**Background**

Estimators, gardeners and householders often need the length of a room, a yard or a pavement. Tapes are slow for one person, and full-size road wheels are too big to keep in a car or cupboard. We want a compact, hand-pushed measuring wheel that shortens for storage and stands by itself.

**Goals**

- Shows metres and tenths, up to at least 5 km. Rolling back subtracts.
- Error within 1% over 50 m or more.
- Works after a year in a cupboard, with nothing to charge or replace.
- Shows where the wheel touches the ground, within 10 mm, at any tilt of the handle.
- One press of at most 15 N zeroes the reading, without tipping the parked tool.
- The top of the handle reaches at least 875 mm above the ground. The user sets any length by hand.
- Stands unaided on a 5 degree slope, at every handle length.

**Constraints**

- Stored, it fits in 525 × 220 × 180 mm. Shorter is better.
- At most 500 g.
- Carries 80 N pressed down on the handle at any set length, and 40 N on the reset control.
- Used on dusty, gritty and damp ground, with splashes but no immersion, at 0 to 40 °C.
- It mates with no other equipment.
- 100,000 a year, at a low to middle price, so cost matters in every piece.
- The maker is a plastics moulder with assembly benches. Assembly is by hand with ordinary drivers, and no piece may be selected or shimmed to fit.

# The design

## What a walk and a parked tool ask

I size for 100 N on the grip and 50 N on the reset, a quarter above the brief. There are two cases:

- **Walking:** the whole 100 N may reach the ground at one edge of the tyre.
- **Parked:** wheel and stand share it, about half each.

The storage box limits the wheel's diameter, and the 5 degree slope limits the handle's reach.

## Fitting wheel, counter and handle in the box

| Choice | Taken | Alternative, and why it loses |
|---|---|---|
| Wheel | 0.5 m round, 159 mm across | 1 m round is 318 mm across, against 180 allowed. At 0.25 m round, the stand's lugs, 33 mm below the axle, would clear the ground by 7 mm |
| Handle's place | Beside the wheel, its foot 72 mm up | In a fork over the wheel the foot starts at 160 mm or more, and 447 mm closed becomes 535 |
| Tubes | Three | Two, closed to 525 mm, reach 525 + (525 − 186) = 864 mm. The 186 is socket, guide, plug, cap and 40 mm of overlap |
| Length lock | Twist lock | Spring buttons give fixed steps only |
| Counter | Number drums | Electronics need a battery |
| Reset | Heart cams | A winding knob needs turns, not one press |
| Start mark | Hanging pointer | A mark fixed to the housing, 72 mm below the axle, moves 12.5 mm for 10 degrees of handle tilt |

The wheel is therefore overhung from a 115 × 52 × 42 mm housing, and the handle rises 51 mm from the middle of the tyre.

## Keeping the overhung axle short

The 6 mm axle runs in a 29 mm bush that reaches to within 0.2 mm of the hub. With 100 N at the tyre's outer edge, 20.7 mm from the middle of the front bearing, the axle sees 100 × 20.7 / 21.2 mm³ = 98 MPa. Hardened to class 8.8, its steel yields at 640 MPa. As the axle turns, fatigue governs: some 320 MPa, halved at the press fit, still leaves 160.

## From half a metre to a tenth

The tyre's radius of 79.6 mm gives 500.1 mm a turn. Gears of 24:12 and 10:40 turn the first drum once for two turns of the wheel, so a tenth of its turn is 0.1 m. Five drums read to 9999.9 m; four would stop at 999.9. Nothing in the train is one-way, so it also subtracts.

Once a turn, two carry teeth on each drum but the last move an eight-tooth pinion by 90 degrees. This turns the next drum two of its twenty teeth, or 36 degrees: one digit. Between carries, two long pinion teeth lie on a smooth rim and lock the next drum.

## Zeroing with one press

The button rocks a yoke through 35 degrees. By the end of the swing the pinions stand 4.6 mm further from the drums, where their teeth overlap by about 2 mm. On the way, the yoke's five fingers turn a heart cam on each drum to zero. The hearts rise from 1.9 to 7.6 mm, and turn against friction up to ln(17.4 / 6) / π = 0.34. They are greased.

A comb of 0.1 mm spring leaves keeps the carry pinions square while they are out of mesh. Apart from the carry teeth, all gear teeth end in points, so they find a gap on the way back.

The stroke is 5.25 mm, and I estimate 7 N. The button stands 26 mm outside the feet, so a hard press would tip the parked tool, at an estimated 10 N on the level. On a 5 degree slope down toward the stand, with the handle out, 4.3 × (60 − 24) / 26 = 6 N is enough. This is why the return spring gives only 3.9 N at rest and 6 N pressed. A heavy push lands on a stop in the lower shell, 0.3 mm after the fingers seat.

No piece may be shimmed, so the floats are generous. The drums have 0.6 mm between their walls, of which draft takes a third. The yoke has 0.25 mm at each end, since nylon swells in the damp.

## A handle that locks anywhere

The tubes are 15, 18 and 21 mm across with 0.8 mm walls, the thinnest lowest. The lowest tube's 19.6 mm socket merges with the counter's wall, and just fits the 20.4 mm from that wall's drum side to the axle's gear. The price is that the slimmest tube takes the most bending.

Each inner tube ends in a plug with an eccentric neck, inside a springy ring. A twist wedges the ring on the outer tube's bore. The lock tightens itself at any friction above 0.6 / (8.2 − 3.6) = 0.13. Half sleeves guide the tubes and keep 40 mm of tube in tube.

## Two feet of wire

One loop of 2.5 mm wire springs into lugs under the housing. Its feet are 126 mm apart. It folds outward through 133 degrees, within the wheel's outline seen along the axle, so it clears the ground however far the handle tilts.

With the handle fully out, the centre of mass is 273 mm up and 41 mm from the middle of the tyre. The tread is flat for 6 mm to either side, so the tool tips over a line, 124 mm long, from that edge to a foot 63 mm off the middle. This line passes (41 + 6) × 63 / 124 = 23.9 mm from the centre of mass, and the tool tips at arctan(23.9 / 273) = 5.0 degrees. A reach of 976 mm would give only 4.5, which is why the handle stops at 886 mm. Nothing is left for play in the locks and give in the wire, and the feet alone keep the free wheel from rolling.

## Pieces and processes

At 100,000 a year moulds pay for themselves, so shape goes into plastic and metal stays simple.

| Pieces | Material | Process | What it asks |
|---|---|---|---|
| Wheel | ABS | Moulded along the axle | Cored hub; gate on a rib that the tyre covers |
| Tyre, grip | TPE | Tyre moulded over the wheel; grip over a side core | Key rib on the rim; ribs that draw |
| Two shells | ABS | Moulded, with slides or side pins | 2.2 mm walls, draft, shaft seats open at the seam |
| Window; pointer | Acrylic; PP | Moulded | Gate clear of the window's seat |
| Drums, axle gear, bush, button, plugs | Acetal | Moulded | Steps without undercut, but for a 0.17 mm bead in the bush's bore, stripped off its core; gates off rubbing faces |
| Pinions, collars, sleeves | PA6 | Moulded | Thin, even walls |
| Yoke, lock rings | PA6-GF30 | Moulded | Holes along the pull, or side pins |
| Tubes | Aluminium 6063-T6 | Sawn, drilled | Plain round sections |
| Axle; pointer pin | 23MnB4; C10C steel | Cold formed, knurls rolled | No undercut beyond the rolled groove |
| Counter shafts, spacer | Stainless 304 | Sawn, tumbled | Plain ends |
| Spring; comb | Stainless 304; 301 | Coiled; stamped | One-stroke outline for the comb |
| Stand | Spring steel | Bent, painted | One bend radius |

Bought: four 2.9 × 9.5 and two 2.2 × 4.5 tapping screws, a DIN 6799 E-clip, and an M3 × 25 screw with lock nut.

## Building it upside down

1. Glue the window into the upper shell, lay the shell on its back, and add button and drums. Push the drum shaft in through the handle's socket.
2. Build the handle and push it into the socket, where it shuts the shaft in. Fit spacer, screw and nut.
3. Lay in the wheel with its axle, bush, gear and pointer, then the yoke with its pinions, then the spring.
4. Screw the comb to the lower shell, close the housing with it, drive four screws, and spring in the stand.

## Check against the brief

The model that follows still has too narrow a stand, feet too far inside the button, a comb that doesn't cure the mid-carry reset, and joints that need more than drivers. It can't be released until all four are cured as listed below the table.

| Target | Verdict |
|---|---|
| Metres and tenths, 5 km, subtracts | Met: 9999.9 m, once digits are printed on the drums; the model has only their ticks |
| 1% over 50 m | To be tested; 0.03% nominal, before tyre squash and scatter |
| Nothing to charge or replace | Met: no battery. A year's storage is to be tested, as yoke and lock rings stay strained |
| Contact point within 10 mm | To be tested; about 3 mm from pin friction, and 79.6 × tan 5° = 7 mm more on a 5 degree slope, which leaves nothing to spare |
| One press, 15 N, no tipping | **Missed in mid-carry:** can need a second press. **Missed on the slope:** estimated 7 N, tipping at 6 N. Otherwise to be tested; tipping at 10 N |
| 875 mm reach, any length | Met: 886 mm, stepless |
| 5 degree slope at every length | **Missed fully out:** tips at about 5.0 degrees, with nothing to spare; about 8 closed. Sliding is to be tested |
| 525 × 220 × 180 mm | Met: 447 × 198 × 159 with the stand folded |
| 500 g | Met: 440 g |
| 80 N on handle | To be tested; each lock estimated at 120 N after a 1 N m twist |
| 40 N on reset | To be tested |
| Grit, splashes, 0 to 40 °C | To be tested; lapped seam, no gasket |
| Hand assembly, no shimming | **Missed on tools:** press fits and staked plugs need a press and punches, not just drivers. Otherwise to be tested; the floats allow for scatter, but the collars have only 0.3 mm of room to click in |
| Price | Not costed |

Misses that must be cured:

- Fully out, the parked tool has nothing to spare on the slope, and the handle has only 886 − 875 = 11 mm left to give up. Feet 140 mm apart would bring the estimate to 5.4 degrees, but a loop so wide fouls the lugs partway through its fold. Loop and lugs have to be worked out together, and tried on the slope for tipping and sliding.
- A reset in mid-carry can catch a pinion on one tooth and need a second press. The comb's leaves must tip such a pinion to one side or the other; their shape has to be worked out and tried all through a carry, and may add to the 7 N.
- On the slope, a press can tip the tool over its feet. They must stand further out, nearer the button, and then also wider apart to keep the 5.4 degrees, or the press must fall well below 6 N.
- Press fits and staked plugs need more than drivers. The buyer must accept a hand press and punches on the benches, or screws and snaps must replace these joints.

Trade-offs I accept:

- After a reset the tenths drum may sit up to 5.5 degrees off zero, or 15 mm of distance.
- The wheel fills from its rim, so a weld line may lie at the hub. Check its roundness and press fit on the first mouldings.
- The stand's lugs limit how far the tool can lean sideways.

design.py (build123d, millimetres) builds the pieces and their assembly, and ends with product, the parts list, where each made piece names the folder of its shop programs. Its other words: bodies: what moves as one, the first standing still; joins: how the copies of a body hold; joints: a tree, each at 0 in the pose drawn; holds_by: the pair that keeps a setting, or hand, or load; lifted: off the floor for this move; stops: copies that meet at the end of a range; couples: gears, screws, belts and cables; followers: pushed along until they touch; rolls: how it runs on the floor; springs: their two ends; order: each copy with the way it comes from, and how far; show: about six seconds of the product at work; along: threaded on before the wire is fixed; pushed: stays until it is moved on; bends: pressed aside as the other moves; yearly: how many are made in a year; spec: the ratings, loads, sizes and flows of such a product. Part 1 of 2:

FILE: design.py
"""Compact measuring wheel: five-drum counter with heart-cam reset, twist-lock handle, folding stand."""
from functools import cache
from math import acos, atan2, cos, degrees, exp, hypot, log, pi, radians, sin, tan

from build123d import *


# Wheel: x along the axle, from the middle of the tyre
TYRE_R, TYRE_W, TYRE_EDGE = 79.6, 24, 1.5
TREAD_FLAT = 6  # to either side of the tyre's middle: the parked tool tips over the edge of this flat
RIM_R, RIM_LIP_R, RIM_WELL_R = 74, 71.3, 69.6
RIM_BACK_R, KEY_R, KEY_X, KEY_W = 73.3, 75.2, 5, 2  # seat and key rib under the tyre
SPOKES, SPOKE_X, SPOKE_T = 5, -1, 4
SPOKE_LEAD = (5, 16), (5, 42), (-13, 70)
SPOKE_TRAIL = (-6, 16), (-20, 41), (-48.5, 52)
HUB_R, HUB_BACK, HUB_FRONT, NOSE_R, NOSE_X, HUB_WALL = 19.5, -7, 7, 8.5, 14, 2.2
POINTER_L, POINTER_W, POINTER_T, EYE_D, EYE_T = 72, 14.5, 4, 12, 5
PIN_HEAD_D, PIN_HEAD_T, PIN_D, PIN_SHANK = 9, 1.2, 7, 6
PIN_JOURNAL = EYE_T - PIN_HEAD_T + 0.2

# Housing: x as for the wheel, y from the axle, z from its seam
SEAM, WALL, DRAFT = 71.6, 2.2, 2.5
LEFT, RIGHT, HALF = -137.5, -22.5, 26
# Tiers of a shell: from x, to x, half width, height, corner radius, edge radius
BODY, CROWN, HOOD = (LEFT, RIGHT, HALF, 17.5, 8, 6), (-136, -42, 15, 21, 7, 4), (-62, RIGHT, HALF, 23.5, 8, 6.5)
BAND, BELLY = (LEFT, RIGHT, HALF, -6, 8, 2.8), (-131.5, -25, 23.5, -15, 6, 3.5)
SUMP = (-114, -31, 10.5, -18.5, 4, 2.8)  # the pinions swing down into it
UPPER, LOWER = (BODY, CROWN, HOOD), (BAND, BELLY, SUMP)
TOP, FLOOR = CROWN[3], BELLY[3] + WALL
LIP_T, LIP_H = 1, 1.5
WINDOW_X, WINDOW_L, WINDOW_W, WINDOW_T, RECESS = -90, 53.5, 13, 1.2, 1.7
MASK_Z, APERTURE = TOP - RECESS - 1.2, 6.4  # under the window, with an opening for each digit
BUTTON_X, BUTTON_D, BUTTON_TOP = -127, 11, 27.5
SLEEVE_END, FLANGE_Z, FLANGE_D, FLANGE_T = 9.5, 7.8, 12.2, 1.2  # the button rests on the lever, its flange clear of the sleeve
GATE_FLAT = 5.7  # from the button's axis to a flat on its flange, which keeps the gate off the counter's wall
HANDLE_X, SOCKET_D, SOCKET_TOP, BOLT_Z = -51, 19.6, 35, 27
SOCKET_END, SOCKET_FLOOR, SOCKET_BUMPS, BUMP_R, PAD = -1.5, 0.4, 6, 8, 10.1
SPACER_D, SPACER_WALL, BOLT_D = 4.5, 0.6, 4.6  # a spacer through socket and tube takes the screw's clamp
SCREWS = [(x, y) for x in (-121.5, -36.5) for y in (-18.3, 18.3)]
SCREW_SEAT, WELL_D = -2, 6
WALL_L, WALL_R, CROSS_T, CROSS_HALF = -118.3, -61, 2.2, 19.6  # the counter's walls, by their inner faces

# Axle and counter, in the housing's y and z
PLAY = 0.2
GATE_SINK = 0.6  # room for the vestige of a gate, in a face that rubs or seats
AXLE_D, AXLE_END, WEB_T, GEAR_X, GEAR_W = 6, 6, 1.5, -40.6, 3.5
PRESS = 0.08  # on knurls, whose crests add 0.2 and are not drawn
CLIP_D, CLIP_OUT, CLIP_T = 5, 11, 0.7  # DIN 6799 5 E-clip and its groove
CLIP_X = GEAR_X + GEAR_W + PLAY / 2
BUSH_D, BUSH_TAIL_D, BUSH_FLANGE_D, BUSH_FLANGE_T, BUSH_LAND = 10.6, 9.2, 13.5, 1.2, 3
BUSH_X = (CLIP_X + CLIP_T + PLAY / 2, RIGHT - WALL - 0.5)  # inner faces of the two walls that clamp it
# Gears: teeth, module, shift, and the depth of the root in modules. The tenths drum turns once a metre
AXLE_GEAR, INPUT_GEAR = (24, 0.75, -0.25, 1.35), (12, 0.75, 0.25, 1.5)
FINE_GEAR, TENTHS_GEAR = (10, 0.5, 0.4, 1.55), (40, 0.5, -0.2, 1.35)
CARRY_GEAR, DRUM_GEAR = (8, 0.9, 0.35, 1.5), (20, 0.9, -0.35, 1.15)
PRESSURE, ADDENDUM, BACKLASH, TIP_LAND = radians(20), 0.9, 0.07, 0.08
AXLE_AT = (0, TYRE_R - SEAM)
PINION_AT = (0, AXLE_AT[1] - AXLE_GEAR[1] * (AXLE_GEAR[0] + INPUT_GEAR[0]) / 2)
DRUM_AT = (0, PINION_AT[1] + DRUM_GEAR[1] * (DRUM_GEAR[0] + CARRY_GEAR[0]) / 2)
DRUMS, PITCH, DIGITS, DRUM_R, LOCK_R, HOLLOW_R = 5, 11.2, 10, 10, 9.5, 6.9
CARRY, LOCK, FACE, GEAR, HEART = 0.3, 2, 3.6, 7.8, 9.5  # where each layer of a drum begins
WIDER, DWELL = 0.7, 6  # the tenths drum's gear is so much wider, and its carry ends so many degrees before zero
SIDE = 0.6  # beside the pinions' teeth: drums and yoke float 0.2 each way, and each pinion 0.15 between its arms
DRUM_GAP = 0.3  # from the row of drums to each wall, whose draft takes a third of it
DRUM_X = [WALL_L + DRUM_GAP + PITCH * k for k in reversed(range(DRUMS))]  # tenths first
SHAFT_D, SHAFT_SEAT, DRUM_SHAFT_L, PINION_SHAFT_L, ARM_HOLE = 2, 1.4, 61, 81.4, 2.05  # the walls shut the pinion shaft in
INPUT_BORE = 2.15  # at its waist
HEART_MIN, HEART_MAX, FINGER_R = 1.9, 7.6, 0.6
PIVOT, JOURNAL_D, BAR_T, BAR_BACK, BAR_LEAN = (8, PINION_AT[1]), 4.2, 3.6, 4.5, 38
SHOULDER_D, SHOULDER_T, SHOULDER_GAP, BAR_GAP = 6, 1.5, 0.25, 0.5  # gaps to each wall: the yoke swells in the damp, and the housing shrinks more in the cold
FINGER_L, FINGER_T, FINGER_BACK, ARM_T, ARM_W, SWING = 15, 1.1, (8.5, 12), 3, 4.4, 35
FINGER_X = [x + (HEART + PITCH + CARRY) / 2 + (0 if k else WIDER) for k, x in enumerate(DRUM_X)]
ARM_FROM = FACE - SIDE + 0.15
PINION_FROM, PINION_TO = ARM_FROM + ARM_T + 0.15, PITCH + FACE - SIDE
LEVER_W, RIDGE, HEEL, RIDGE_R, PIP, PIP_R = 7.4, (-7.3, 5.9), (-7.3, 4.7), 1.8, (-7.3, 3.8), 2.4
SPRING_AT, SPRING_D, SPRING_WIRE, SPRING_FREE = (-124.6, 0.5), 6.5, 0.5, 19.5  # 3.9 N at rest, 6 N pressed
JOURNAL_FROM = SPRING_AT[0] + LEVER_W / 2 - 0.1
OVERTRAVEL = 0.3  # of the button, past the seating of the fingers: it takes up the play of yoke and drums
COMB_Z, COMB_T, COMB_Y, COMB_BACK, LEAF_W, LEAF_TIP, COMB_SCREW_L = -10.6, 0.1, 15.5, 5.1, 4, -4.5, 4.5
LEAF_X = [x + LOCK + LEAF_W / 2 for x in DRUM_X[:-1]]
COMB_SCREWS = [((a + b) / 2, COMB_Y + COMB_BACK / 2) for a, b in (LEAF_X[:2], LEAF_X[2:])]
COMB_HOLE, COMB_R, COMB_ENDS = 2.4, 0.5, (LEAF_X[-1] - LEAF_W, LEAF_X[0] + LEAF_W)
COMB_OUTLINE = [(COMB_ENDS[1], COMB_Y), (COMB_ENDS[1], COMB_Y + COMB_BACK), (COMB_ENDS[0], COMB_Y + COMB_BACK), (COMB_ENDS[0], COMB_Y),
                *[(x + side * LEAF_W / 2, y) for x in LEAF_X[::-1] for side, y in ((-1, COMB_Y), (-1, LEAF_TIP), (1, LEAF_TIP), (1, COMB_Y))]]

# Stand: half of its loop, across and down from the pivot. The tool tips at about 7 degrees as drawn, 8 closed and 5 open
WIRE_D, BEND_R, LEG, STAND_X, STAND_Z = 2.5, 5, 12.5, -123.5, -18
LOOP = [(2.5, 0), (LEG, 0), (LEG, 18.5), (70.5, 43), (67, 57.6), (21, 51.5)]
LUG_L, LUG_OUTLINE = 7, [(-7, -6), (-4.5, -6), (-3, -5.2), (-0.5, -5.2), (1, -7), (7, -7)]
LUG_IN, DETENT, PRELOAD = 7.1, 0.7, 9  # the feet are bent PRELOAD degrees further, which presses each leg into its groove with 12 N
LUG_FACE, LUG_TOP = LEG - WIRE_D / 2 + DETENT, BELLY[3] - STAND_Z + 3

# Handle: heights from the floor, as it stands
TUBE_D, TUBE_WALL = (15, 18, 21), 0.8
COLLAR_Z, COLLAR_L, COLLAR_WALL, GUIDE_L = (176.5, 295), 37, 1.75, 6
OVERLAP, TAB_W, TAB_H = 40, 4, 2  # two half sleeves keep so much tube in tube when the handle is out
GRIP_Z, GRIP_BORE, GRIP_TURN = 456, 103, 60
GRIP_EYE_Z, GRIP_TOP, GRIP_EYE_R, GRIP_EYE_T, GRIP_HOLE = 110, 122.5, 14, 4, 5.5
# Arcs of the grip's outline, end to end: bead, flare, waist, shoulder, neck, cap
GRIP_LINE = [(17, 0), (21.8, 3.5), (21, 9), (17.6, 15.5), (15.2, 21), (14.7, 50), (17.4, 87), (16.9, 88.8), (14.4, 89.8), (12.6, 98.5),
             (14, 105), (15.4, 107.3), (GRIP_EYE_R, GRIP_EYE_Z - 0.3)]
GRIP_ARCS = [GRIP_LINE[k:k + 3] for k in range(0, len(GRIP_LINE) - 1, 2)]
PANEL_Z, PANEL_L, PANEL_W, PANEL_RIBS = 54, 64, 26, 20
RINGS_Z, RING_PITCH, RING_RADII = 91.5, 3, (13.5, 12.6, 12.2, 12.2, 12.7)
# The neck is thin, so a lock tightens itself at any friction over ECCENTRIC / (radius of bore - radius of neck) = 0.13
PLUG_SHANK, PLUG_FLANGE, NECK_D, NECK_L, ECCENTRIC, FIN_R, FIN_T = 10, 2, 7.2, 10, 0.6, 5, 1.6
PLUG_TOP = NECK_L + 2 * PLUG_FLANGE
RING_WALL, SPRUNG, SHOE_W = 1.6, 0.7, 4
BITE, UNLOCK = 75, 50  # degrees from the ring's gap to the neck's throw where the shoe touches, and from there back to the fin
DIMPLES, DIMPLE_AT, DIMPLE_R, DIMPLE_DEPTH = 4, 5, 2.5, 1
BARB_AT, GRIP_BARB_Z, BARB_H, BARB_HOLE = 10, 45, 0.7, 5
BARB_ROOM = 0.3  # round a collar's barbs in their holes, so that they click in before the tube's sawn end seats
BARB_Z, SLEEVE_EDGE = GUIDE_L + BARB_AT, BARB_HOLE / 2 + 0.3
TUBE_Z = (SEAM + SOCKET_FLOOR, COLLAR_Z[0] + GUIDE_L, COLLAR_Z[1] + GUIDE_L)
TUBE_TOP = (388, 483, GRIP_Z + GRIP_BORE)  # 447 closed, 886 open: a longer handle would tip the parked tool sooner

UP = (Align.CENTER, Align.CENTER, Align.MIN)
CUT, COMMON = Mode.SUBTRACT, Mode.INTERSECT


def polar(r, angle, about=(0, 0)):
    return about[0] + r * cos(radians(angle)), about[1] + r * sin(radians(angle))


def rise(length, angle=0.5):
    """What a drafted face gains over its length."""
    return length * tan(radians(angle))


# The yoke, about its pivot: its fingers end their swing in the clefts of the hearts
SPIRAL = log((2 * HEART_MAX + SHAFT_D + PLAY) / (2 * HEART_MIN + SHAFT_D + PLAY)) / pi  # 0.34, the friction that a heart still turns against
NOTCH = HEART_MIN + FINGER_R * hypot(1, SPIRAL * (1 + (SHAFT_D + PLAY) / 2 / HEART_MIN))
PIVOT_GAP, PIVOT_AIM = hypot(PIVOT[0], DRUM_AT[1] - PIVOT[1]), degrees(atan2(DRUM_AT[1] - PIVOT[1], -PIVOT[0]))
FINGER_AIM = PIVOT_AIM - degrees(acos((PIVOT_GAP**2 + FINGER_L**2 - NOTCH**2) / (2 * PIVOT_GAP * FINGER_L)))
FINGER_END = polar(FINGER_L, FINGER_AIM, (PIVOT[0], PIVOT[1] - DRUM_AT[1]))
CLEFT = degrees(atan2(FINGER_END[1], FINGER_END[0]))
HEART_GATE, PINION_GATE = polar(-HEART_MAX / 2, CLEFT), (0, 1.8)
STROKE = RIDGE[1] - Vector(RIDGE).rotate(Axis.Z, SWING).Y
BUTTON_END, SPRING_TOP = PIVOT[1] + RIDGE[1] + RIDGE_R, PIVOT[1] + HEEL[1] - RIDGE_R
SPRING_L = SPRING_TOP - FLOOR


def drafted(outline, root, tip, angle=0.5):
    """A rib or boss that stands on z = root and narrows toward z = tip."""
    with BuildPart() as p:
        extrude(outline.faces(), abs(tip - root), dir=(0, 0, 1), taper=angle)
        if tip < root:
            mirror(about=Plane.XY, mode=Mode.REPLACE)
    return Pos(0, 0, root) * p.part


def rib(x0, x1, y0, y1, root, tip):
    with BuildSketch() as s:
        with Locations((x0, y0)):
            Rectangle(x1 - x0, y1 - y0, align=Align.MIN)
    return drafted(s.sketch, root, tip)


def post(x, y, d, root, tip, angle=0.5):
    """A drafted boss or core pin, d across at its tip."""
    length = abs(tip - root)
    return Solid.make_cone(d / 2 + rise(length, angle), d / 2, length, Plane((x, y, root), z_dir=(0, 0, tip - root)))


def gate_well(at, z, d):
    """The dimple round a pin gate in the face at z, d across at its floor."""
    return post(*at, d, z, z - GATE_SINK, 15)


def along_x(at, d, x0, x1):
    return Solid.make_cylinder(d / 2, x1 - x0, Plane((x0, *at), z_dir=(1, 0, 0)))


def turned(*points):
    """The solid of revolution of an outline in radius and z."""
    with BuildPart() as p:
        with BuildSketch(Plane.XZ):
            Polygon(*points, align=None)
        revolve(axis=Axis.Z)
    return p.part


# ---- Wheel

@cache
def make_rim():
    side, lip, back = TYRE_W / 2, KEY_X + KEY_W / 2, KEY_X - KEY_W / 2
    return turned((RIM_LIP_R + 0.2, side), (RIM_R, side), (RIM_R + 0.1, lip), (KEY_R, lip), (KEY_R, back),
                  (RIM_BACK_R + 0.2, back - 1), (RIM_BACK_R, -side), (RIM_WELL_R + 0.2, -side),
                  (RIM_WELL_R, SPOKE_X), (RIM_WELL_R + 0.1, 2), (RIM_LIP_R, 4.5))


def make_wheel():
    with BuildPart() as spoke:
        with BuildSketch(Plane.XY.offset(SPOKE_X)):
            with BuildLine():
                ThreePointArc(*SPOKE_LEAD)
                ThreePointArc(*SPOKE_TRAIL)
                Line(SPOKE_LEAD[0], SPOKE_TRAIL[0])
                Polyline(SPOKE_LEAD[2], (-35, 68), SPOKE_TRAIL[2])
            make_face()
        extrude(amount=SPOKE_T / 2, both=True)
        fillet(spoke.edges().filter_by(GeomType.CIRCLE), 0.45 * SPOKE_T)
        Cylinder(RIM_WELL_R + 1, TYRE_W, mode=COMMON)
    with BuildPart() as p:
        add(make_rim())
        with PolarLocations(0, SPOKES):
            add(spoke.part)
        with BuildSketch(Plane.XZ) as hub:
            Polygon((0, HUB_BACK), (HUB_R - 0.2, HUB_BACK), (HUB_R, SPOKE_X), (HUB_R - 0.2, HUB_FRONT - 1), (NOSE_R + 0.2, HUB_FRONT + 1),
                    (NOSE_R, NOSE_X), (0, NOSE_X), align=None)
            fillet(hub.vertices().filter_by(lambda v: v.Y == HUB_FRONT - 1), 4)
            fillet(hub.vertices().filter_by(lambda v: v.X == NOSE_R), 1)
        revolve(axis=Axis.Z)
        add(hub_room(), mode=CUT)
        with PolarLocations(0, SPOKES):
            add(rib(AXLE_D / 2, HUB_R - 1, -0.8, 0.8, NOSE_X, HUB_BACK + 2) & hub_room())
        for z0, z1 in ((HUB_BACK, AXLE_END), (AXLE_END + WEB_T, NOSE_X)):  # the axle bottoms on the web between them
            with Locations((0, 0, z0)):
                Cylinder((AXLE_D - PRESS) / 2, z1 - z0, align=UP, mode=CUT)
    return p.part


def hub_room():
    """Cores the hub from behind, round the sleeve for the axle."""
    outer, nose, sleeve = HUB_R - HUB_WALL, NOSE_R - 1.9, AXLE_D / 2 + 2
    return turned((sleeve, HUB_BACK), (outer, HUB_BACK), (outer - 0.2, 2), (outer - 2.2, 4.2), (nose + 0.1, HUB_FRONT - 1.2),
                  (nose, NOSE_X - 3), (sleeve + 0.2, NOSE_X - 3))


def make_tyre():
    with BuildPart() as p:
        with BuildSketch(Plane.XZ) as s:
            side, inner = TYRE_W / 2, RIM_BACK_R - 0.5
            Polygon((inner, -side), (TYRE_R - 0.2, -side), (TYRE_R, -TREAD_FLAT), (TYRE_R, TREAD_FLAT), (TYRE_R - 0.2, side), (inner, side), align=None)
            fillet(s.vertices().group_by(Axis.X)[1], TYRE_EDGE)
        revolve(axis=Axis.Z)
        add(make_rim(), mode=CUT)
    return p.part


def make_pointer():
    """A ridged blade that hangs along -y from its eye."""
    with BuildPart() as p:
        with BuildSketch(Plane.XY.offset(EYE_T / 2)):
            with BuildLine():
                ThreePointArc((3.5, 0), (POINTER_W / 2, -30), (0.8, -POINTER_L))
                mirror(about=Plane.YZ)
                Line((-3.5, 0), (3.5, 0))
                Line((-0.8, -POINTER_L), (0.8, -POINTER_L))
            make_face()
        extrude(amount=POINTER_T / 2, both=True)
        with BuildSketch(Plane.XZ):
            with Locations((0, EYE_T / 2)):
                Polygon((0, -POINTER_T / 2 + 0.1), (POINTER_W / 2 + 2, -0.1), (POINTER_W / 2 + 2, 0.1), (0, POINTER_T / 2 - 0.1),
                        (-POINTER_W / 2 - 2, 0.1), (-POINTER_W / 2 - 2, -0.1), align=None)
        extrude(amount=POINTER_L, mode=COMMON)
        Cylinder(EYE_D / 2, EYE_T, align=UP)
        fillet(p.edges().group_by(Axis.Z)[-1], 0.6)
        with Locations((0, 0, EYE_T)):
            CounterBoreHole((PIN_D + PLAY) / 2, PIN_HEAD_D / 2 + PLAY, PIN_HEAD_T)
    return p.part


PIN = [(0, -PIN_SHANK), (AXLE_D / 2 - 0.4, -PIN_SHANK), (AXLE_D / 2, 0.6 - PIN_SHANK), (AXLE_D / 2, 0), (PIN_D / 2, 0), (PIN_D / 2, PIN_JOURNAL),
       (PIN_HEAD_D / 2, PIN_JOURNAL), (PIN_HEAD_D / 2, PIN_JOURNAL + PIN_HEAD_T - 0.4), (PIN_HEAD_D / 2 - 0.4, PIN_JOURNAL + PIN_HEAD_T), (0, PIN_JOURNAL + PIN_HEAD_T)]


def make_pointer_pin():
    return turned(*PIN)


# ---- Drive and counter, each along its own z

AXLE = [(0, GEAR_X), (AXLE_D / 2 - 0.3, GEAR_X), (AXLE_D / 2, GEAR_X + 0.4), (AXLE_D / 2, AXLE_END - 0.6), (AXLE_D / 2 - 0.4, AXLE_END), (0, AXLE_END)]
GROOVE = (CLIP_X - 0.025, CLIP_X + CLIP_T + 0.025)


def make_axle():
    a, b = GROOVE
    return turned(*AXLE) - turned((CLIP_D / 2, a), (AXLE_D, a), (AXLE_D, b), (CLIP_D / 2, b))


def make_bush():
    """From the clip to the wheel's hub; both walls clamp it, between its shoulder and its flange. It bears at its ends, and holds grease between."""
    tail, shoulder, flange, nose = BUSH_X[0], BUSH_X[0] + CROSS_T + PLAY / 2, BUSH_X[1] - PLAY / 2, HUB_BACK - PLAY
    hole, r, back = (AXLE_D + PLAY) / 2, BUSH_D / 2, flange - BUSH_FLANGE_T
    land, bead = nose - BUSH_LAND, tail + 2 * BUSH_LAND
    return turned((hole + 0.03, tail), (BUSH_TAIL_D / 2 - 0.03, tail), (BUSH_TAIL_D / 2, shoulder), (r, shoulder), (r + 0.1, back), (BUSH_FLANGE_D / 2, back),
                  (BUSH_FLANGE_D / 2, flange), (r, flange), (r - 0.2, nose), (hole, nose), (hole, land), (hole + rise(land - bead), bead), (hole, tail + BUSH_LAND))


def spaced(count, first):
    return [first + 360 * k / count for k in range(count)]

def gear(size, first, keep=slice(None)):
    """Involute teeth, the first at that angle. Each ends in a point, so that it finds a gap when the yoke swings back."""
    teeth, module, shift, depth = size
    root, top = (module * (teeth / 2 + shift + height) for height in (-depth, ADDENDUM))
    base, involute = module * teeth / 2 * cos(PRESSURE), lambda a: tan(a) - a
    half = lambda r: degrees((pi / 2 + 2 * shift * tan(PRESSURE) - BACKLASH / module) / teeth + involute(PRESSURE) - involute(acos(base / r)))
    with BuildSketch() as tooth:
        with BuildLine():
            flank = ThreePointArc(*[polar(r, half(r)) for r in (base, (base + top) / 2, top)])
            point = sum(polar(top, half(top))) - TIP_LAND / 2
            Polyline((root - 0.3, 0), polar(root - 0.1, half(base)), flank @ 0)
            Polyline(flank @ 1, (point, TIP_LAND / 2), (point, 0))
            mirror(about=Plane.XZ)
        make_face()
    with BuildSketch() as s:
        Circle(root)
        add([tooth.sketch.rotate(Axis.Z, a) for a in spaced(teeth, first)[keep]])
    return s.sketch


def heart():
    """Two spirals that rise from the cleft to the point. Hearts and shafts are greased when they are put in."""
    hole = (SHAFT_D + PLAY) / 2
    with BuildSketch() as s:
        with BuildLine():
            for side in (1, -1):
                Spline([polar((HEART_MIN + hole) * exp(SPIRAL * radians(a)) - hole, CLEFT + side * a) for a in range(0, 181, 10)])
        make_face()
    return s.sketch

def make_drum(tenths=False):
    """Reads zero as drawn: its two carry teeth have just passed the pinion below.
    The tenths drum has fine teeth, so the drive turns it 5.5 degrees at most in finding them again: less than its DWELL."""
    step, wider = 360 / DRUM_GEAR[0], WIDER * tenths
    carry = 270 - 1.5 * step - DWELL * tenths
    with BuildPart() as p:
        with BuildSketch(Plane.XY.offset(CARRY)):
            add(gear(DRUM_GEAR, carry, slice(2)))
            Circle(LOCK_R, mode=COMMON)
        extrude(amount=FACE - CARRY)
        with BuildSketch(Plane.XY.offset(LOCK)):
            Circle(LOCK_R)
            Polygon((0, 0), polar(DRUM_R, carry), polar(DRUM_R, carry + step), align=None, mode=CUT)
        extrude(amount=FACE - LOCK)
        add(post(0, 0, 2 * DRUM_R - 0.1, GEAR, FACE))
        with BuildSketch(Plane.XY.offset(FACE)):  # ticks at the edge, the one for zero wider; the printed numbers beside them are left off
            with PolarLocations(DRUM_R, DIGITS, 90):
                Rectangle(0.6, 0.6)
            with Locations((0, DRUM_R)):
                Rectangle(1.4, 0.6)
        extrude(amount=0.8, mode=CUT)
        with BuildSketch(Plane.XY.offset(GEAR)):
            add(gear(TENTHS_GEAR, 270) if tenths else gear(DRUM_GEAR, carry))
        extrude(amount=HEART + wider - GEAR)
        with BuildSketch(Plane.XY.offset(HEART + wider)):
            add(heart())
        extrude(amount=PITCH - HEART)
        add(post(0, 0, 2 * HOLLOW_R - 0.2, 0, GEAR + wider), mode=CUT)
        add(post(0, 0, SHAFT_D + 2.2, HEART + wider, 0))
        if tenths:  # its heart runs beside the counter's wall
            add(gate_well(HEART_GATE, PITCH + wider, 3), mode=CUT)
        Hole((SHAFT_D + PLAY) / 2)
    return p.part


def make_axle_gear():
    with BuildPart() as p:
        with BuildSketch():
            add(gear(AXLE_GEAR, 270 + 180 / AXLE_GEAR[0]))
            Circle((AXLE_D - PRESS) / 2, mode=CUT)
        extrude(amount=GEAR_W)
    return p.part


def make_input_pinion():
    """Reaches under the handle's socket, from the tenths drum to the axle's gear. Its coarse teeth find their mesh first."""
    shank, head, end = HEART + WIDER + 1, GEAR_X - DRUM_X[0], BUSH_X[0] - DRUM_X[0] - 0.5
    with BuildPart() as p:
        add(post(0, 0, SHAFT_D + 1.8, GEAR + SIDE, PINION_FROM))
        with BuildSketch(Plane.XY.offset(GEAR + SIDE)):
            add(gear(FINE_GEAR, 90 + 180 / FINE_GEAR[0]))
        extrude(amount=shank - GEAR - SIDE)
        add(post(0, 0, 6.5, head, shank))
        with BuildSketch(Plane.XY.offset(head)):
            add(gear(INPUT_GEAR, 90))
        extrude(amount=end - PLAY - head)
        add(post(0, 0, SHAFT_D + 3, head, end))
        Hole(INPUT_BORE / 2, end)
        add([post(0, 0, INPUT_BORE, mouth, mouth + way) for mouth, way in ((PINION_FROM, 11), (end, -11))], mode=CUT)  # drafted from both ends
    return p.part


def make_pinion():
    """Every other tooth is long: two of these lie on the locking rim between carries."""
    with BuildPart() as p:
        with BuildSketch(Plane.XY.offset(GEAR + SIDE)):
            add(gear(CARRY_GEAR, 90))
        extrude(amount=PITCH + LOCK - GEAR - 2 * SIDE)
        with BuildSketch(Plane.XY.offset(GEAR + SIDE)):
            add(gear(CARRY_GEAR, 45, slice(0, None, 2)))
        extrude(amount=PINION_TO - GEAR - SIDE)
        add(post(0, 0, SHAFT_D + 1.8, GEAR + SIDE, PINION_FROM))
        Hole((SHAFT_D + PLAY) / 2)
        add(gate_well(PINION_GATE, PINION_TO, 1.9), mode=CUT)
    return p.part


def make_shaft(length):
    with BuildPart() as p:
        Cylinder(SHAFT_D / 2, length, align=UP)
    return p.part


def make_yoke():
    """Along x, about its pivot: a bar with five fingers, five arms that keep each pinion in its place, and the button's lever."""
    pinion, down = (-PIVOT[0], 0), BAR_LEAN - 90
    nose = polar(-FINGER_R / sin(radians(45)), down + 46, polar(FINGER_L, FINGER_AIM - SWING))
    with BuildPart() as finger:
        with BuildSketch(Plane.YZ) as s:
            Polygon((0, 0), polar(BAR_BACK + 1.5, BAR_LEAN), FINGER_BACK, polar(2, down + 91, nose), nose, polar(4.5, down + 1, nose), align=None)
            fillet(s.vertices().sort_by(Axis.Y)[-2], FINGER_R)
        extrude(amount=FINGER_T, both=True)
        add(Rot(BAR_LEAN, 0, 0) * rib(-FINGER_T / 2, FINGER_T / 2, -20, 20, -1, 15), mode=COMMON)
    with BuildPart() as lever:  # its heel rocks on the spring's end, and the pip keeps it there
        with BuildSketch(Plane.YZ):
            sole, knee = HEEL[1] - RIDGE_R, -3.9
            Polygon((HEEL[0], sole), (knee, sole), (0.2, -2.2), (2.3, -0.6), (1.4, 2.6), (-2.5, 4.5), polar(RIDGE_R - 0.05, 45, RIDGE), HEEL, align=None)
            SlotArc(Edge.make_line(HEEL, RIDGE), 2 * RIDGE_R)
        extrude(amount=LEVER_W, both=True)
        add(Rot(BAR_LEAN, 0, 0) * rib(-LEVER_W / 2, LEVER_W / 2, -20, 20, -2.5, 15), mode=COMMON)
        with Locations((0, *PIP)):
            Sphere(PIP_R)
    with BuildPart() as p:
        with BuildSketch(Plane.YZ.offset(WALL_L + BAR_GAP)):
            SlotCenterPoint(polar(BAR_BACK / 2, BAR_LEAN), polar(BAR_BACK, BAR_LEAN), BAR_T)
        extrude(amount=WALL_R - WALL_L - 2 * BAR_GAP)
        add(along_x((0, 0), JOURNAL_D, JOURNAL_FROM, WALL_R + CROSS_T))
        for x in (WALL_L + SHOULDER_GAP, WALL_R - SHOULDER_GAP - SHOULDER_T):  # round, so they keep the bar off the walls and pass no edge
            add(along_x((0, 0), SHOULDER_D, x, x + SHOULDER_T))
        with Locations(*[(x, 0, 0) for x in FINGER_X]):
            add(finger.part)
        with BuildSketch(*[Plane.YZ.offset(x + ARM_FROM) for x in DRUM_X]):
            SlotCenterPoint((pinion[0] / 2, 0), pinion, ARM_W)
            with Locations(pinion):
                Circle(ARM_HOLE / 2, mode=CUT)
        extrude(amount=ARM_T)
        with Locations((SPRING_AT[0], 0, 0)):
            add(lever.part)
    return p.part


def make_button():
    with BuildPart() as p:
        add(post(0, 0, BUTTON_D - 0.2, FLANGE_Z + FLANGE_T, BUTTON_TOP))
        fillet(p.edges().sort_by(Axis.Z)[-1], 1.5)
        with Locations((0, 0, FLANGE_Z)):  # flange, room and stem
            Cylinder(FLANGE_D / 2, FLANGE_T, align=UP)
        split(bisect_by=Plane.YZ.offset(GATE_FLAT), keep=Keep.BOTTOM)
        add(post(0, 0, BUTTON_D - 3.6, FLANGE_Z, BUTTON_TOP - 2), mode=CUT)
        add(post(0, 0, 3.2, BUTTON_TOP - 2, BUTTON_END))
    return p.part


def make_spring():
    with BuildPart() as p:
        Cylinder(SPRING_D / 2, SPRING_L, align=UP)
        Hole(SPRING_D / 2 - SPRING_WIRE)
    return p.part


def make_comb():
    """Four leaves that keep the carry pinions square while they are out of mesh."""
    with BuildPart() as p:
        with BuildSketch() as s:
            Polygon(*COMB_OUTLINE, align=None)
            fillet(s.vertices(), COMB_R)
            with Locations(*COMB_SCREWS):
                Circle(COMB_HOLE / 2, mode=CUT)
        extrude(amount=COMB_T, dir=(0, 0, 1))
    return p.part


# ---- Housing

@cache
def hull(tiers, inset=0):
    """A shell's outer body, or what lies so far inside it."""
    with BuildPart() as p:
        for x0, x1, half, height, corner, edge in tiers:
            with BuildSketch(mode=Mode.PRIVATE) as s:
                with Locations(((x0 + x1) / 2, 0)):
                    RectangleRounded(x1 - x0 - 2 * inset, 2 * (half - inset), corner - inset)
            tier = drafted(s.sketch, 0, height - inset * height / abs(height), DRAFT)
            add(tier.fillet(edge - inset, tier.edges().group_by(Axis.Z)[-1 if height > 0 else 0]))
    return p.part


def lip(gap=0):
    """The lower shell's lip, or with a gap the upper shell's rebate."""
    with BuildPart() as p:
        with BuildSketch():
            with Locations(((LEFT + RIGHT) / 2, 0)):
                for inset, mode in ((WALL - LIP_T - gap, Mode.ADD), (WALL + 4 * gap, CUT)):
                    RectangleRounded(RIGHT - LEFT - 2 * inset, 2 * (HALF - inset), BODY[4] - inset, mode=mode)
        extrude(amount=LIP_H + gap)
    return p.part


def cradle(y, width, top, x0, x1):
    """Where a wall of one shell reaches past the seam to carry a shaft, and the other shell is notched."""
    with BuildPart() as p:
        with BuildSketch(Plane.YZ.offset(x0)):
            with Locations((y, 0)):
                Trapezoid(width, abs(top), 87, rotation=180 * (top < 0), align=(Align.CENTER, Align.MIN))
        extrude(amount=x1 - x0)
    return p.part


CROSS = [(WALL_L - CROSS_T, WALL_L), (WALL_R, WALL_R + CROSS_T), (BUSH_X[0], BUSH_X[0] + CROSS_T)]
RISING = [(0, 6, DRUM_AT[1], *CROSS[0]), (0, 15, AXLE_AT[1], *CROSS[2]), (0, 15, AXLE_AT[1], BUSH_X[1], RIGHT)]
HANGING = [(PIVOT[0], 8, PIVOT[1], *wall) for wall in CROSS[:2]]


def notches(cradles):
    return [cradle(y, width + PLAY, top, x0 - 0.5, x1 + 0.5) for y, width, top, x0, x1 in cradles]


def seats():
    """Half of each lies in either shell."""
    return [along_x(DRUM_AT, SHAFT_D, WALL_L - SHAFT_SEAT, WALL_L + 0.5),
            along_x(PIVOT, JOURNAL_D + PLAY, CROSS[0][0] - 0.5, CROSS[1][1] + 0.5),
            along_x(AXLE_AT, BUSH_TAIL_D, CROSS[2][0] - 0.5, CROSS[2][1] + 0.5), along_x(AXLE_AT, BUSH_D, BUSH_X[1] - 0.5, RIGHT + 1)]


def shaft_way():
    """The drum shaft is pushed in through the socket, and sticks in the counter's wall."""
    return along_x(DRUM_AT, SHAFT_D - 0.05, WALL_R - 0.5, HANDLE_X) + along_x(DRUM_AT, SHAFT_D + 1.5, HANDLE_X - 5, GEAR_X)


def socket_bore():
    """Tight on the tube's foot."""
    with BuildPart() as p:
        add(post(0, 0, TUBE_D[0] - PRESS, SOCKET_TOP, SOCKET_FLOOR), rotation=(0, 0, 180))
        with Locations((0, 0, SOCKET_TOP - 2.5)), PolarLocations(TUBE_D[0] / 2 + BUMP_R, SOCKET_BUMPS, 180 / SOCKET_BUMPS):
            Cylinder(BUMP_R, 3, rotation=(90, 0, 0), mode=CUT)
    return Pos(HANDLE_X, 0, 0) * p.part


def pane(inset, z0, z1):
    with BuildPart() as p:
        with BuildSketch(Plane.XY.offset(z0)):
            with Locations((WINDOW_X, 0)):
                RectangleRounded(WINDOW_L - 2 * inset, WINDOW_W - 2 * inset, 2.5 - inset)
        extrude(amount=z1 - z0)
    return p.part


def make_window():
    """Its gate's end stands back from the rebate's wall."""
    return split(pane(0.1, 0, WINDOW_T), Plane.YZ.offset(WINDOW_X + WINDOW_L / 2 - GATE_SINK), Keep.BOTTOM)


def make_upper_shell():
    """Carries window, button and handle socket. It lies on its back while counter and axle are put in."""
    roof = HOOD[3]
    with BuildPart() as inside:
        for x0, x1 in CROSS:
            add(rib(x0 - rise(roof), x1 + rise(roof), -CROSS_HALF - 2, CROSS_HALF + 2, roof, 0))
        for x, y in SCREWS:
            add([post(x, y, 6, roof, 0), rib(x - 0.8, x + 0.8, *sorted((y, 1.5 * y)), roof, LIP_H + 0.5)])
        for x, y in SCREWS[2:]:  # braces from the socket to the screws beside it
            add(Pos(HANDLE_X, 0, 0) * Rot(0, 0, degrees(atan2(y, x - HANDLE_X))) * rib(0, hypot(y, x - HANDLE_X), -0.9, 0.9, roof, 0.5))
        for x in (FINGER_X[1], FINGER_X[-1]):  # the fingers' backs rest on these, and so set the pinions' depth
            add(rib(x - 0.9, x + 0.9, PIVOT[0] + FINGER_BACK[0] - rise(roof - PIVOT[1] - FINGER_BACK[1]), HALF, roof, 3))
        add(post(BUTTON_X, 0, BUTTON_D + 3.6, roof, SLEEVE_END))
        add(pane(-1.4, MASK_Z, TOP))
        add(hull(UPPER, 1), mode=COMMON)
    with BuildPart() as p:
        add(hull(UPPER))
        add(post(HANDLE_X, 0, SOCKET_D, TOP - 1, SOCKET_TOP, 1))
        fillet(p.edges().sort_by(Axis.Z)[-1], 0.8)
        add(rib(HANDLE_X - PAD - 0.1, HANDLE_X + PAD + 0.1, -3.6, 3.6, TOP, BOLT_Z + 3.5))
        add(hull(UPPER, WALL), mode=CUT)
        add([inside.part, post(HANDLE_X, 0, SOCKET_D - 0.2, TOP + 1, SOCKET_END), *[cradle(*c) for c in HANGING]])
        add([lip(0.1), *notches(RISING)], mode=CUT)
        add([*seats(), shaft_way(), socket_bore(), pane(0, TOP - RECESS, TOP + 1)], mode=CUT)
        with Locations(*[(x + (FACE + GEAR) / 2, 0, MASK_Z) for x in DRUM_X]):
            Box(GEAR - FACE, APERTURE, RECESS, align=UP, mode=CUT)
        add(post(BUTTON_X, 0, BUTTON_D + PLAY, SLEEVE_END - 1, TOP + 1), mode=CUT)
        add(along_x((0, BOLT_Z), BOLT_D, HANDLE_X - PAD - 1, HANDLE_X + PAD + 1), mode=CUT)
        for x, y in SCREWS:  # pilot holes for 2.9 tapping screws
            add(post(x, y, 2.1, 0, (HOOD if x > HOOD[0] else BODY)[3] - WALL), mode=CUT)
    return p.part


def stand_path():
    with BuildLine() as path:
        half = [(0, y, -s) for y, s in LOOP]
        FilletPolyline(*half, *[(0, -y, z) for _, y, z in reversed(half)], radius=BEND_R)
    return path.wire()


STAND_LEAN = degrees(acos((SEAM + STAND_Z - WIRE_D / 2) / stand_path().bounding_box().size.Z))
# Folded, the legs lie against the belly's rounded end, and the loop points outward and a little up, within the wheel's outline
BELLY_END = (STAND_X - BELLY[0] - rise(-BELLY[3] - BELLY[5], DRAFT) - BELLY[5], BELLY[3] + BELLY[5] - STAND_Z)
FOLDED = STAND_LEAN + 90 + degrees(acos((BELLY[5] + WIRE_D / 2) / hypot(*BELLY_END)) - atan2(*BELLY_END))


def make_stand():
    with BuildPart() as p:
        path = stand_path()
        with BuildSketch(Plane(path @ 0, z_dir=path % 0)):
            Circle(WIRE_D / 2)
        sweep(path=path)
    return p.part


def lug_block(y0, y1):
    return rib(-LUG_L, LUG_L, y0, y1, LUG_TOP, -9)


def lug():
    """About the stand's pivot: a shoulder for the open leg, and a V-groove for it both open and folded."""
    down = STAND_LEAN - 90
    with BuildPart() as p:
        with BuildSketch(Plane.XZ.offset(-LUG_IN)):
            Polygon((-LUG_L, LUG_TOP), *LUG_OUTLINE, (LUG_L, LUG_TOP), align=None)
        extrude(amount=LUG_IN - LUG_FACE)
        for angle in (down, down - FOLDED):
            with Locations(Pos(0, LEG, 0) * Rot(0, -angle, 0)):
                Box(10, WIRE_D, WIRE_D, rotation=(45, 0, 0), align=(Align.MIN, Align.CENTER, Align.CENTER), mode=CUT)
        with BuildSketch(Plane.XZ.offset(0.5 - LUG_FACE)):
            edge = polar(WIRE_D / 2, down + 90)
            Polygon(polar(3.6, down, edge), polar((edge[1] - LUG_OUTLINE[-1][1]) / cos(radians(STAND_LEAN)), down, edge), LUG_OUTLINE[-1], (LUG_L, -3), align=None)
        extrude(amount=-2.5)
        with Locations(Plane.ZX.offset(LUG_FACE)):
            CounterSinkHole(WIRE_D / 2 + 0.15, BEND_R - 1.2, counter_sink_angle=80)
        add(lug_block(LUG_IN, 2 * LEG), mode=COMMON)
    return p.part


def comb_pilots():
    return [post(x, y, 1.7, COMB_Z, COMB_Z - COMB_SCREW_L - 0.7) for x, y in COMB_SCREWS]


def make_lower_shell():
    """Closes the seats of the shafts, and carries the comb, the return spring and the stand."""
    root = SUMP[3] + 1
    with BuildPart() as inside:
        for x0, x1 in CROSS[::2]:
            add(rib(x0 - rise(-root), x1 + rise(-root), -CROSS_HALF, CROSS_HALF, root, 0))
        add(rib(CROSS[1][0] - 0.1, CROSS[1][1] + 0.1, PIVOT[0] - 2.9, HALF, root, PIVOT[1]))
        for x, y in SCREWS:
            add(post(x, y, WELL_D + 3.2, root, 0))
        add(rib(BUSH_X[1] - rise(5), RIGHT, -7.6, 7.6, BAND[3] + 1, 0))
        add(post(*SPRING_AT, SPRING_D - 2 * SPRING_WIRE - 0.4, root, FLOOR + 2))
        for x, y in COMB_SCREWS:
            add(post(x, y, 5, root, COMB_Z - COMB_T))
            add(rib(x - 0.75, x + 0.75, y, HALF, root, COMB_Z - COMB_T))
        add(rib(*COMB_ENDS, COMB_Y, COMB_Y + 1.5, root, COMB_Z - COMB_T))
        add(hull(LOWER, 1), mode=COMMON)
    with BuildPart() as p:
        add(hull(LOWER))
        with Locations((STAND_X, 0, STAND_Z)):
            add([lug(), lug().mirror(Plane.XZ)])
        add(hull(LOWER, WALL), mode=CUT)
        add([inside.part, lip()])
        with BuildPart():
            for y, width, top, x0, x1 in RISING:
                add(cradle(y, width, top, x0, x1) & rib(x0, x1, -HALF, HALF, 0, top))
            add(hull(UPPER), mode=COMMON)
        add([*notches(HANGING), *seats()], mode=CUT)
        add(rib(BUTTON_X - 2.9, BUTTON_X + 3.5, -6, -4, FLOOR - 0.5, FLANGE_Z - STROKE - OVERTRAVEL))  # the button's stop
        for x, y in SCREWS:
            add([post(x, y, WELL_D, BELLY[3] - 1, SCREW_SEAT), post(x, y, 3.2, SCREW_SEAT, 0)], mode=CUT)
        for x, y in COMB_SCREWS:  # pads under the pilot holes for 2.2 tapping screws
            add(post(x, y, 4.4, FLOOR - 0.5, BELLY[3] - 2.2))
        add(comb_pilots(), mode=CUT)
    return p.part


# ---- Handle

def dimples(d, r):
    """Balls that stand as deep in a tube of diameter d as its staking punches go."""
    return [Pos(polar(d / 2 + DIMPLE_R - DIMPLE_DEPTH, a)) * Solid.make_sphere(r) for a in spaced(DIMPLES, 45)]

def tube_holes(k):
    """Height and diameter of each cross hole: for the spacer, a collar's barbs and the grip's."""
    spacer, collar, grip = (SEAM + BOLT_Z - TUBE_Z[0], BOLT_D), (BARB_AT, BARB_HOLE), (GRIP_Z + GRIP_BARB_Z - TUBE_Z[2], BARB_HOLE)
    return ([spacer], [collar], [collar, grip])[k]


def make_tube(k, staked=True):
    """Tube k, from the lowest; dimples hold the plug in the top of each inner tube."""
    d, length = TUBE_D[k], TUBE_TOP[k] - TUBE_Z[k]
    with BuildPart() as p:
        Cylinder(d / 2, length, align=UP)
        Hole(d / 2 - TUBE_WALL)
        add([along_x((0, height), hole, -d, d) for height, hole in tube_holes(k)], mode=CUT)
        if staked and k < 2:
            with Locations((0, 0, length - DIMPLE_AT)):
                add([ball & Solid.make_cylinder(d / 2 - 0.1, 10, Plane.XY.offset(-5)) for ball in dimples(d, DIMPLE_R + TUBE_WALL)])
                add(dimples(d, DIMPLE_R), mode=CUT)
    return p.part


def make_spacer():
    with BuildPart() as p:
        Cylinder(SPACER_D / 2, 2 * PAD, align=UP)
        Hole(SPACER_D / 2 - SPACER_WALL)
    return p.part

def barbs(d, room=PLAY / 2):
    """Two studs for the cross holes of a tube of diameter d: square below, ramped above.."""
    r, root, tip = BARB_HOLE / 2 - room, d / 2 + 0.4, d / 2 - BARB_H
    with BuildPart() as p:
        with BuildSketch(Plane.XZ):
            Polygon((root, -r), (root, r), (d / 2, r), (tip, 0), (tip, -r), align=None)
            mirror(about=Plane.YZ)
        extrude(amount=r + 1, both=True)
        add(along_x((0, 0), 2 * r, -d, d), mode=COMMON)
    return p.part


def barb_windows(k):
    """Opens the guide under both barbs, so that they draw from the mould."""
    d = TUBE_D[k + 1]
    return rib(-d, d, -SLEEVE_EDGE, SLEEVE_EDGE, 0, BARB_Z) & post(0, 0, d + 0.3, 0, BARB_Z)


def tab_notches(k):
    """For the sleeves' tabs, and the gates at their ends."""
    d, half = TUBE_D[k + 1], (TAB_W + PLAY) / 2
    return rib(-half, half, -d, d, GUIDE_L, GUIDE_L - TAB_H - GATE_SINK) & post(0, 0, d - 0.1, GUIDE_L, 0)


def make_collar(k):
    """Guides tube k below, backs the sleeves, and snaps on tube k + 1 above."""
    seat = TUBE_D[k + 1]
    with BuildPart() as p:
        add(post(0, 0, seat + 2 * COLLAR_WALL - 0.5, COLLAR_L, 0))
        fillet(p.edges().sort_by(Axis.Z)[0], 2.2)
        add([post(0, 0, TUBE_D[k] + PLAY, 0, GUIDE_L), post(0, 0, seat, COLLAR_L, GUIDE_L)], mode=CUT)
        add([barb_windows(k), tab_notches(k)], mode=CUT)
        with Locations((0, 0, BARB_Z)):
            add(barbs(seat, BARB_ROOM))
    return p.part


def bore(k):
    return TUBE_D[k] - 2 * TUBE_WALL


def make_sleeve(k):
    """One of two halves in the foot of tube k + 1: they guide tube k, and stop its plug. The tab is caught between tube and collar.."""
    with BuildPart() as p:
        Cylinder(bore(k + 1) / 2, OVERLAP, align=UP)
        with BuildSketch():
            Circle(TUBE_D[k + 1] / 2 - PLAY / 2)
            Rectangle(TAB_W, 2 * TUBE_D[k], mode=COMMON)
        extrude(amount=-TAB_H)
        Hole((TUBE_D[k] + PLAY) / 2)
        split(bisect_by=Plane.ZX.offset(SLEEVE_EDGE))
    return p.part


def plug_core(k):
    return post(0, 0, bore(k) - 5.4, -PLUG_SHANK, -0.5) + post(ECCENTRIC, 0, NECK_D - 4.6, -1, PLUG_TOP)


def make_plug(k):
    """Staked in the top of tube k. Its eccentric neck wedges the ring's shoe, and its fin stops the shoe when the lock is undone.."""
    shank, flange, top = bore(k) / 2, (bore(k + 1) - PLAY) / 2, PLUG_FLANGE + NECK_L
    with BuildPart() as p:
        add(turned((0, -PLUG_SHANK), (shank - 0.8, -PLUG_SHANK), (shank, 0.8 - PLUG_SHANK), (shank, 0), (flange, 0), (flange, PLUG_FLANGE - 0.2), (0, PLUG_FLANGE)))
        add(turned((0, top), (flange, top + 0.2), (flange, PLUG_TOP - 0.5), (flange - 0.4, PLUG_TOP - 0.1), (0, PLUG_TOP)))
        with Locations((ECCENTRIC, 0, PLUG_TOP / 2)):
            Cylinder(NECK_D / 2, NECK_L + PLUG_FLANGE)
        with Locations((-FIN_R / 2, 0, PLUG_TOP / 2)):
            Box(FIN_R, FIN_T, NECK_L + PLUG_FLANGE)
        add(plug_core(k), mode=CUT)
        with Locations((0, 0, -DIMPLE_AT)):
            add(dimples(TUBE_D[k], DIMPLE_R + TUBE_WALL), mode=CUT)
    return p.part


def make_ring(k):
    """A springy C, drawn free: the bore closes its arms, and drags it round until the neck bears on its shoe.."""
    r, neck = bore(k + 1) / 2, polar(ECCENTRIC, BITE)
    with BuildPart() as p:
        with BuildSketch():
            with Locations((SPRUNG / 2, 0)):
                Circle(r + SPRUNG / 2)
                Circle(r + SPRUNG / 2 - RING_WALL, mode=CUT)
            Rectangle(2 * r, NECK_D - 0.4, align=(Align.MIN, Align.CENTER), mode=CUT)
            with Locations((0, neck[1])):
                Rectangle(r - 1, SHOE_W, align=(Align.MAX, Align.CENTER))
            with Locations((neck[0] + PLAY, neck[1])):
                Circle(NECK_D / 2 + PLAY, mode=CUT)
            Rectangle(FIN_R + 1, FIN_T, rotation=BITE - UNLOCK, align=(Align.MAX, Align.CENTER), mode=CUT)
        extrude(amount=NECK_L - PLAY)
    return p.part


def grip_core():
    """The tube's seat, whose shoulder also stops the upper plug, and the hollow of the flare."""
    r = TUBE_D[2] / 2
    return turned((0, -1), (17.2, -1), (17, 6), (r + 0.25, 20), (r - 0.5, GRIP_BORE), (r - 4, GRIP_BORE), (r - 4.5, GRIP_EYE_Z - 3), (0, GRIP_EYE_Z - 3))


def make_grip():
    """A waisted sleeve with a ribbed oval on either side, a ringed neck and a hanging eye."""
    waist = Edge.make_three_point_arc(*GRIP_ARCS[2])
    with BuildPart() as panels:
        with BuildSketch(Plane.XZ):
            steps = [waist @ (k / (4 * PANEL_RIBS)) for k in range(4 * PANEL_RIBS + 1)]
            Polygon(*[(v.X - (0.6 if k % 4 < 2 else 0.15), v.Y) for k, v in enumerate(steps)], (25, steps[-1].Y), (25, steps[0].Y), align=None)
        revolve(axis=Axis.Z)
        with BuildSketch(Plane.XZ):
            with Locations((0, PANEL_Z)):
                Ellipse(PANEL_W / 2, PANEL_L / 2)
        extrude(amount=30, both=True, mode=COMMON)
    with BuildPart() as p:
        with BuildSketch(Plane.XZ):
            with BuildLine():
                Polyline(GRIP_LINE[-1], (0, GRIP_EYE_Z), (0, 0.6), GRIP_LINE[0])
                for arc in GRIP_ARCS:
                    ThreePointArc(*arc)
            make_face()
            with Locations(*[(r, RINGS_Z + RING_PITCH * k) for k, r in enumerate(RING_RADII)]):
                Circle(1.2)
        revolve(axis=Axis.Z)
        add(panels.part, mode=CUT)
        with BuildSketch(Plane.XZ):
            with BuildLine():
                eye = ThreePointArc((-GRIP_EYE_R, GRIP_EYE_Z - 1), (0, GRIP_TOP), (GRIP_EYE_R, GRIP_EYE_Z - 1))
                Line(eye @ 0, eye @ 1)
            make_face()
            with Locations((0, GRIP_EYE_Z + 6)):
                Circle(GRIP_HOLE / 2, mode=CUT)
        extrude(amount=GRIP_EYE_T / 2, both=True)
        add(grip_core(), mode=CUT)
        add(Pos(0, 0, GRIP_BARB_Z) * Rot(0, 0, -GRIP_TURN) * Rot(180, 0, 0) * barbs(TUBE_D[2]))
    return p.part


# ---- Bought parts

def make_screw(d, length, head_d, head_h, point):
    """Pan head, cross recess."""
    with BuildPart() as p:
        Cylinder(head_d / 2, head_h, align=UP)
        fillet(p.edges().sort_by(Axis.Z)[-1], 0.45 * head_h)
        add(turned((0, 0), (d / 2, 0), (d / 2, point - length), (max(d / 2 - point / 2, 0.2), -length), (0, -length)))
        with BuildSketch(Plane.XY.offset(head_h)):
            Rectangle(0.5 * head_d, 0.12 * head_d)
            Rectangle(0.12 * head_d, 0.5 * head_d)
        extrude(amount=-0.5 * head_h, mode=CUT)
    return p.part


def make_nut():
    """M3, with a nylon insert."""
    with BuildPart() as p:
        with BuildSketch():
            RegularPolygon(2.75, 6, major_radius=False)
            Circle(1.5, mode=CUT)
        extrude(amount=2.4)
        add(turned((1.5, 2.4), (2.6, 2.4), (2.6, 3.4), (2.2, 4), (1.5, 4)))
    return p.part


def make_clip():
    with BuildPart() as p:
        with BuildSketch():
            Circle(CLIP_OUT / 2)
            Circle(CLIP_D / 2, mode=CUT)
            Rectangle(CLIP_OUT, 0.8 * CLIP_D, align=(Align.MIN, Align.CENTER), mode=CUT)
        extrude(amount=CLIP_T)
    return p.part


if __name__ == "__main__":
    housing = Pos(0, 0, SEAM)
    across = lambda x, y, z: housing * Pos(x, y, z) * Plane.YZ.location
    on_axle = lambda x: across(x, *AXLE_AT)
    on_handle = lambda z: Pos(HANDLE_X, 0, z)
    drum, pinion = make_drum(), make_pinion()
    shell_screw, comb_screw = make_screw(2.9, 9.5, 5.5, 2.4, 2.3), make_screw(2.2, COMB_SCREW_L, 4.2, 1.8, 1.8)
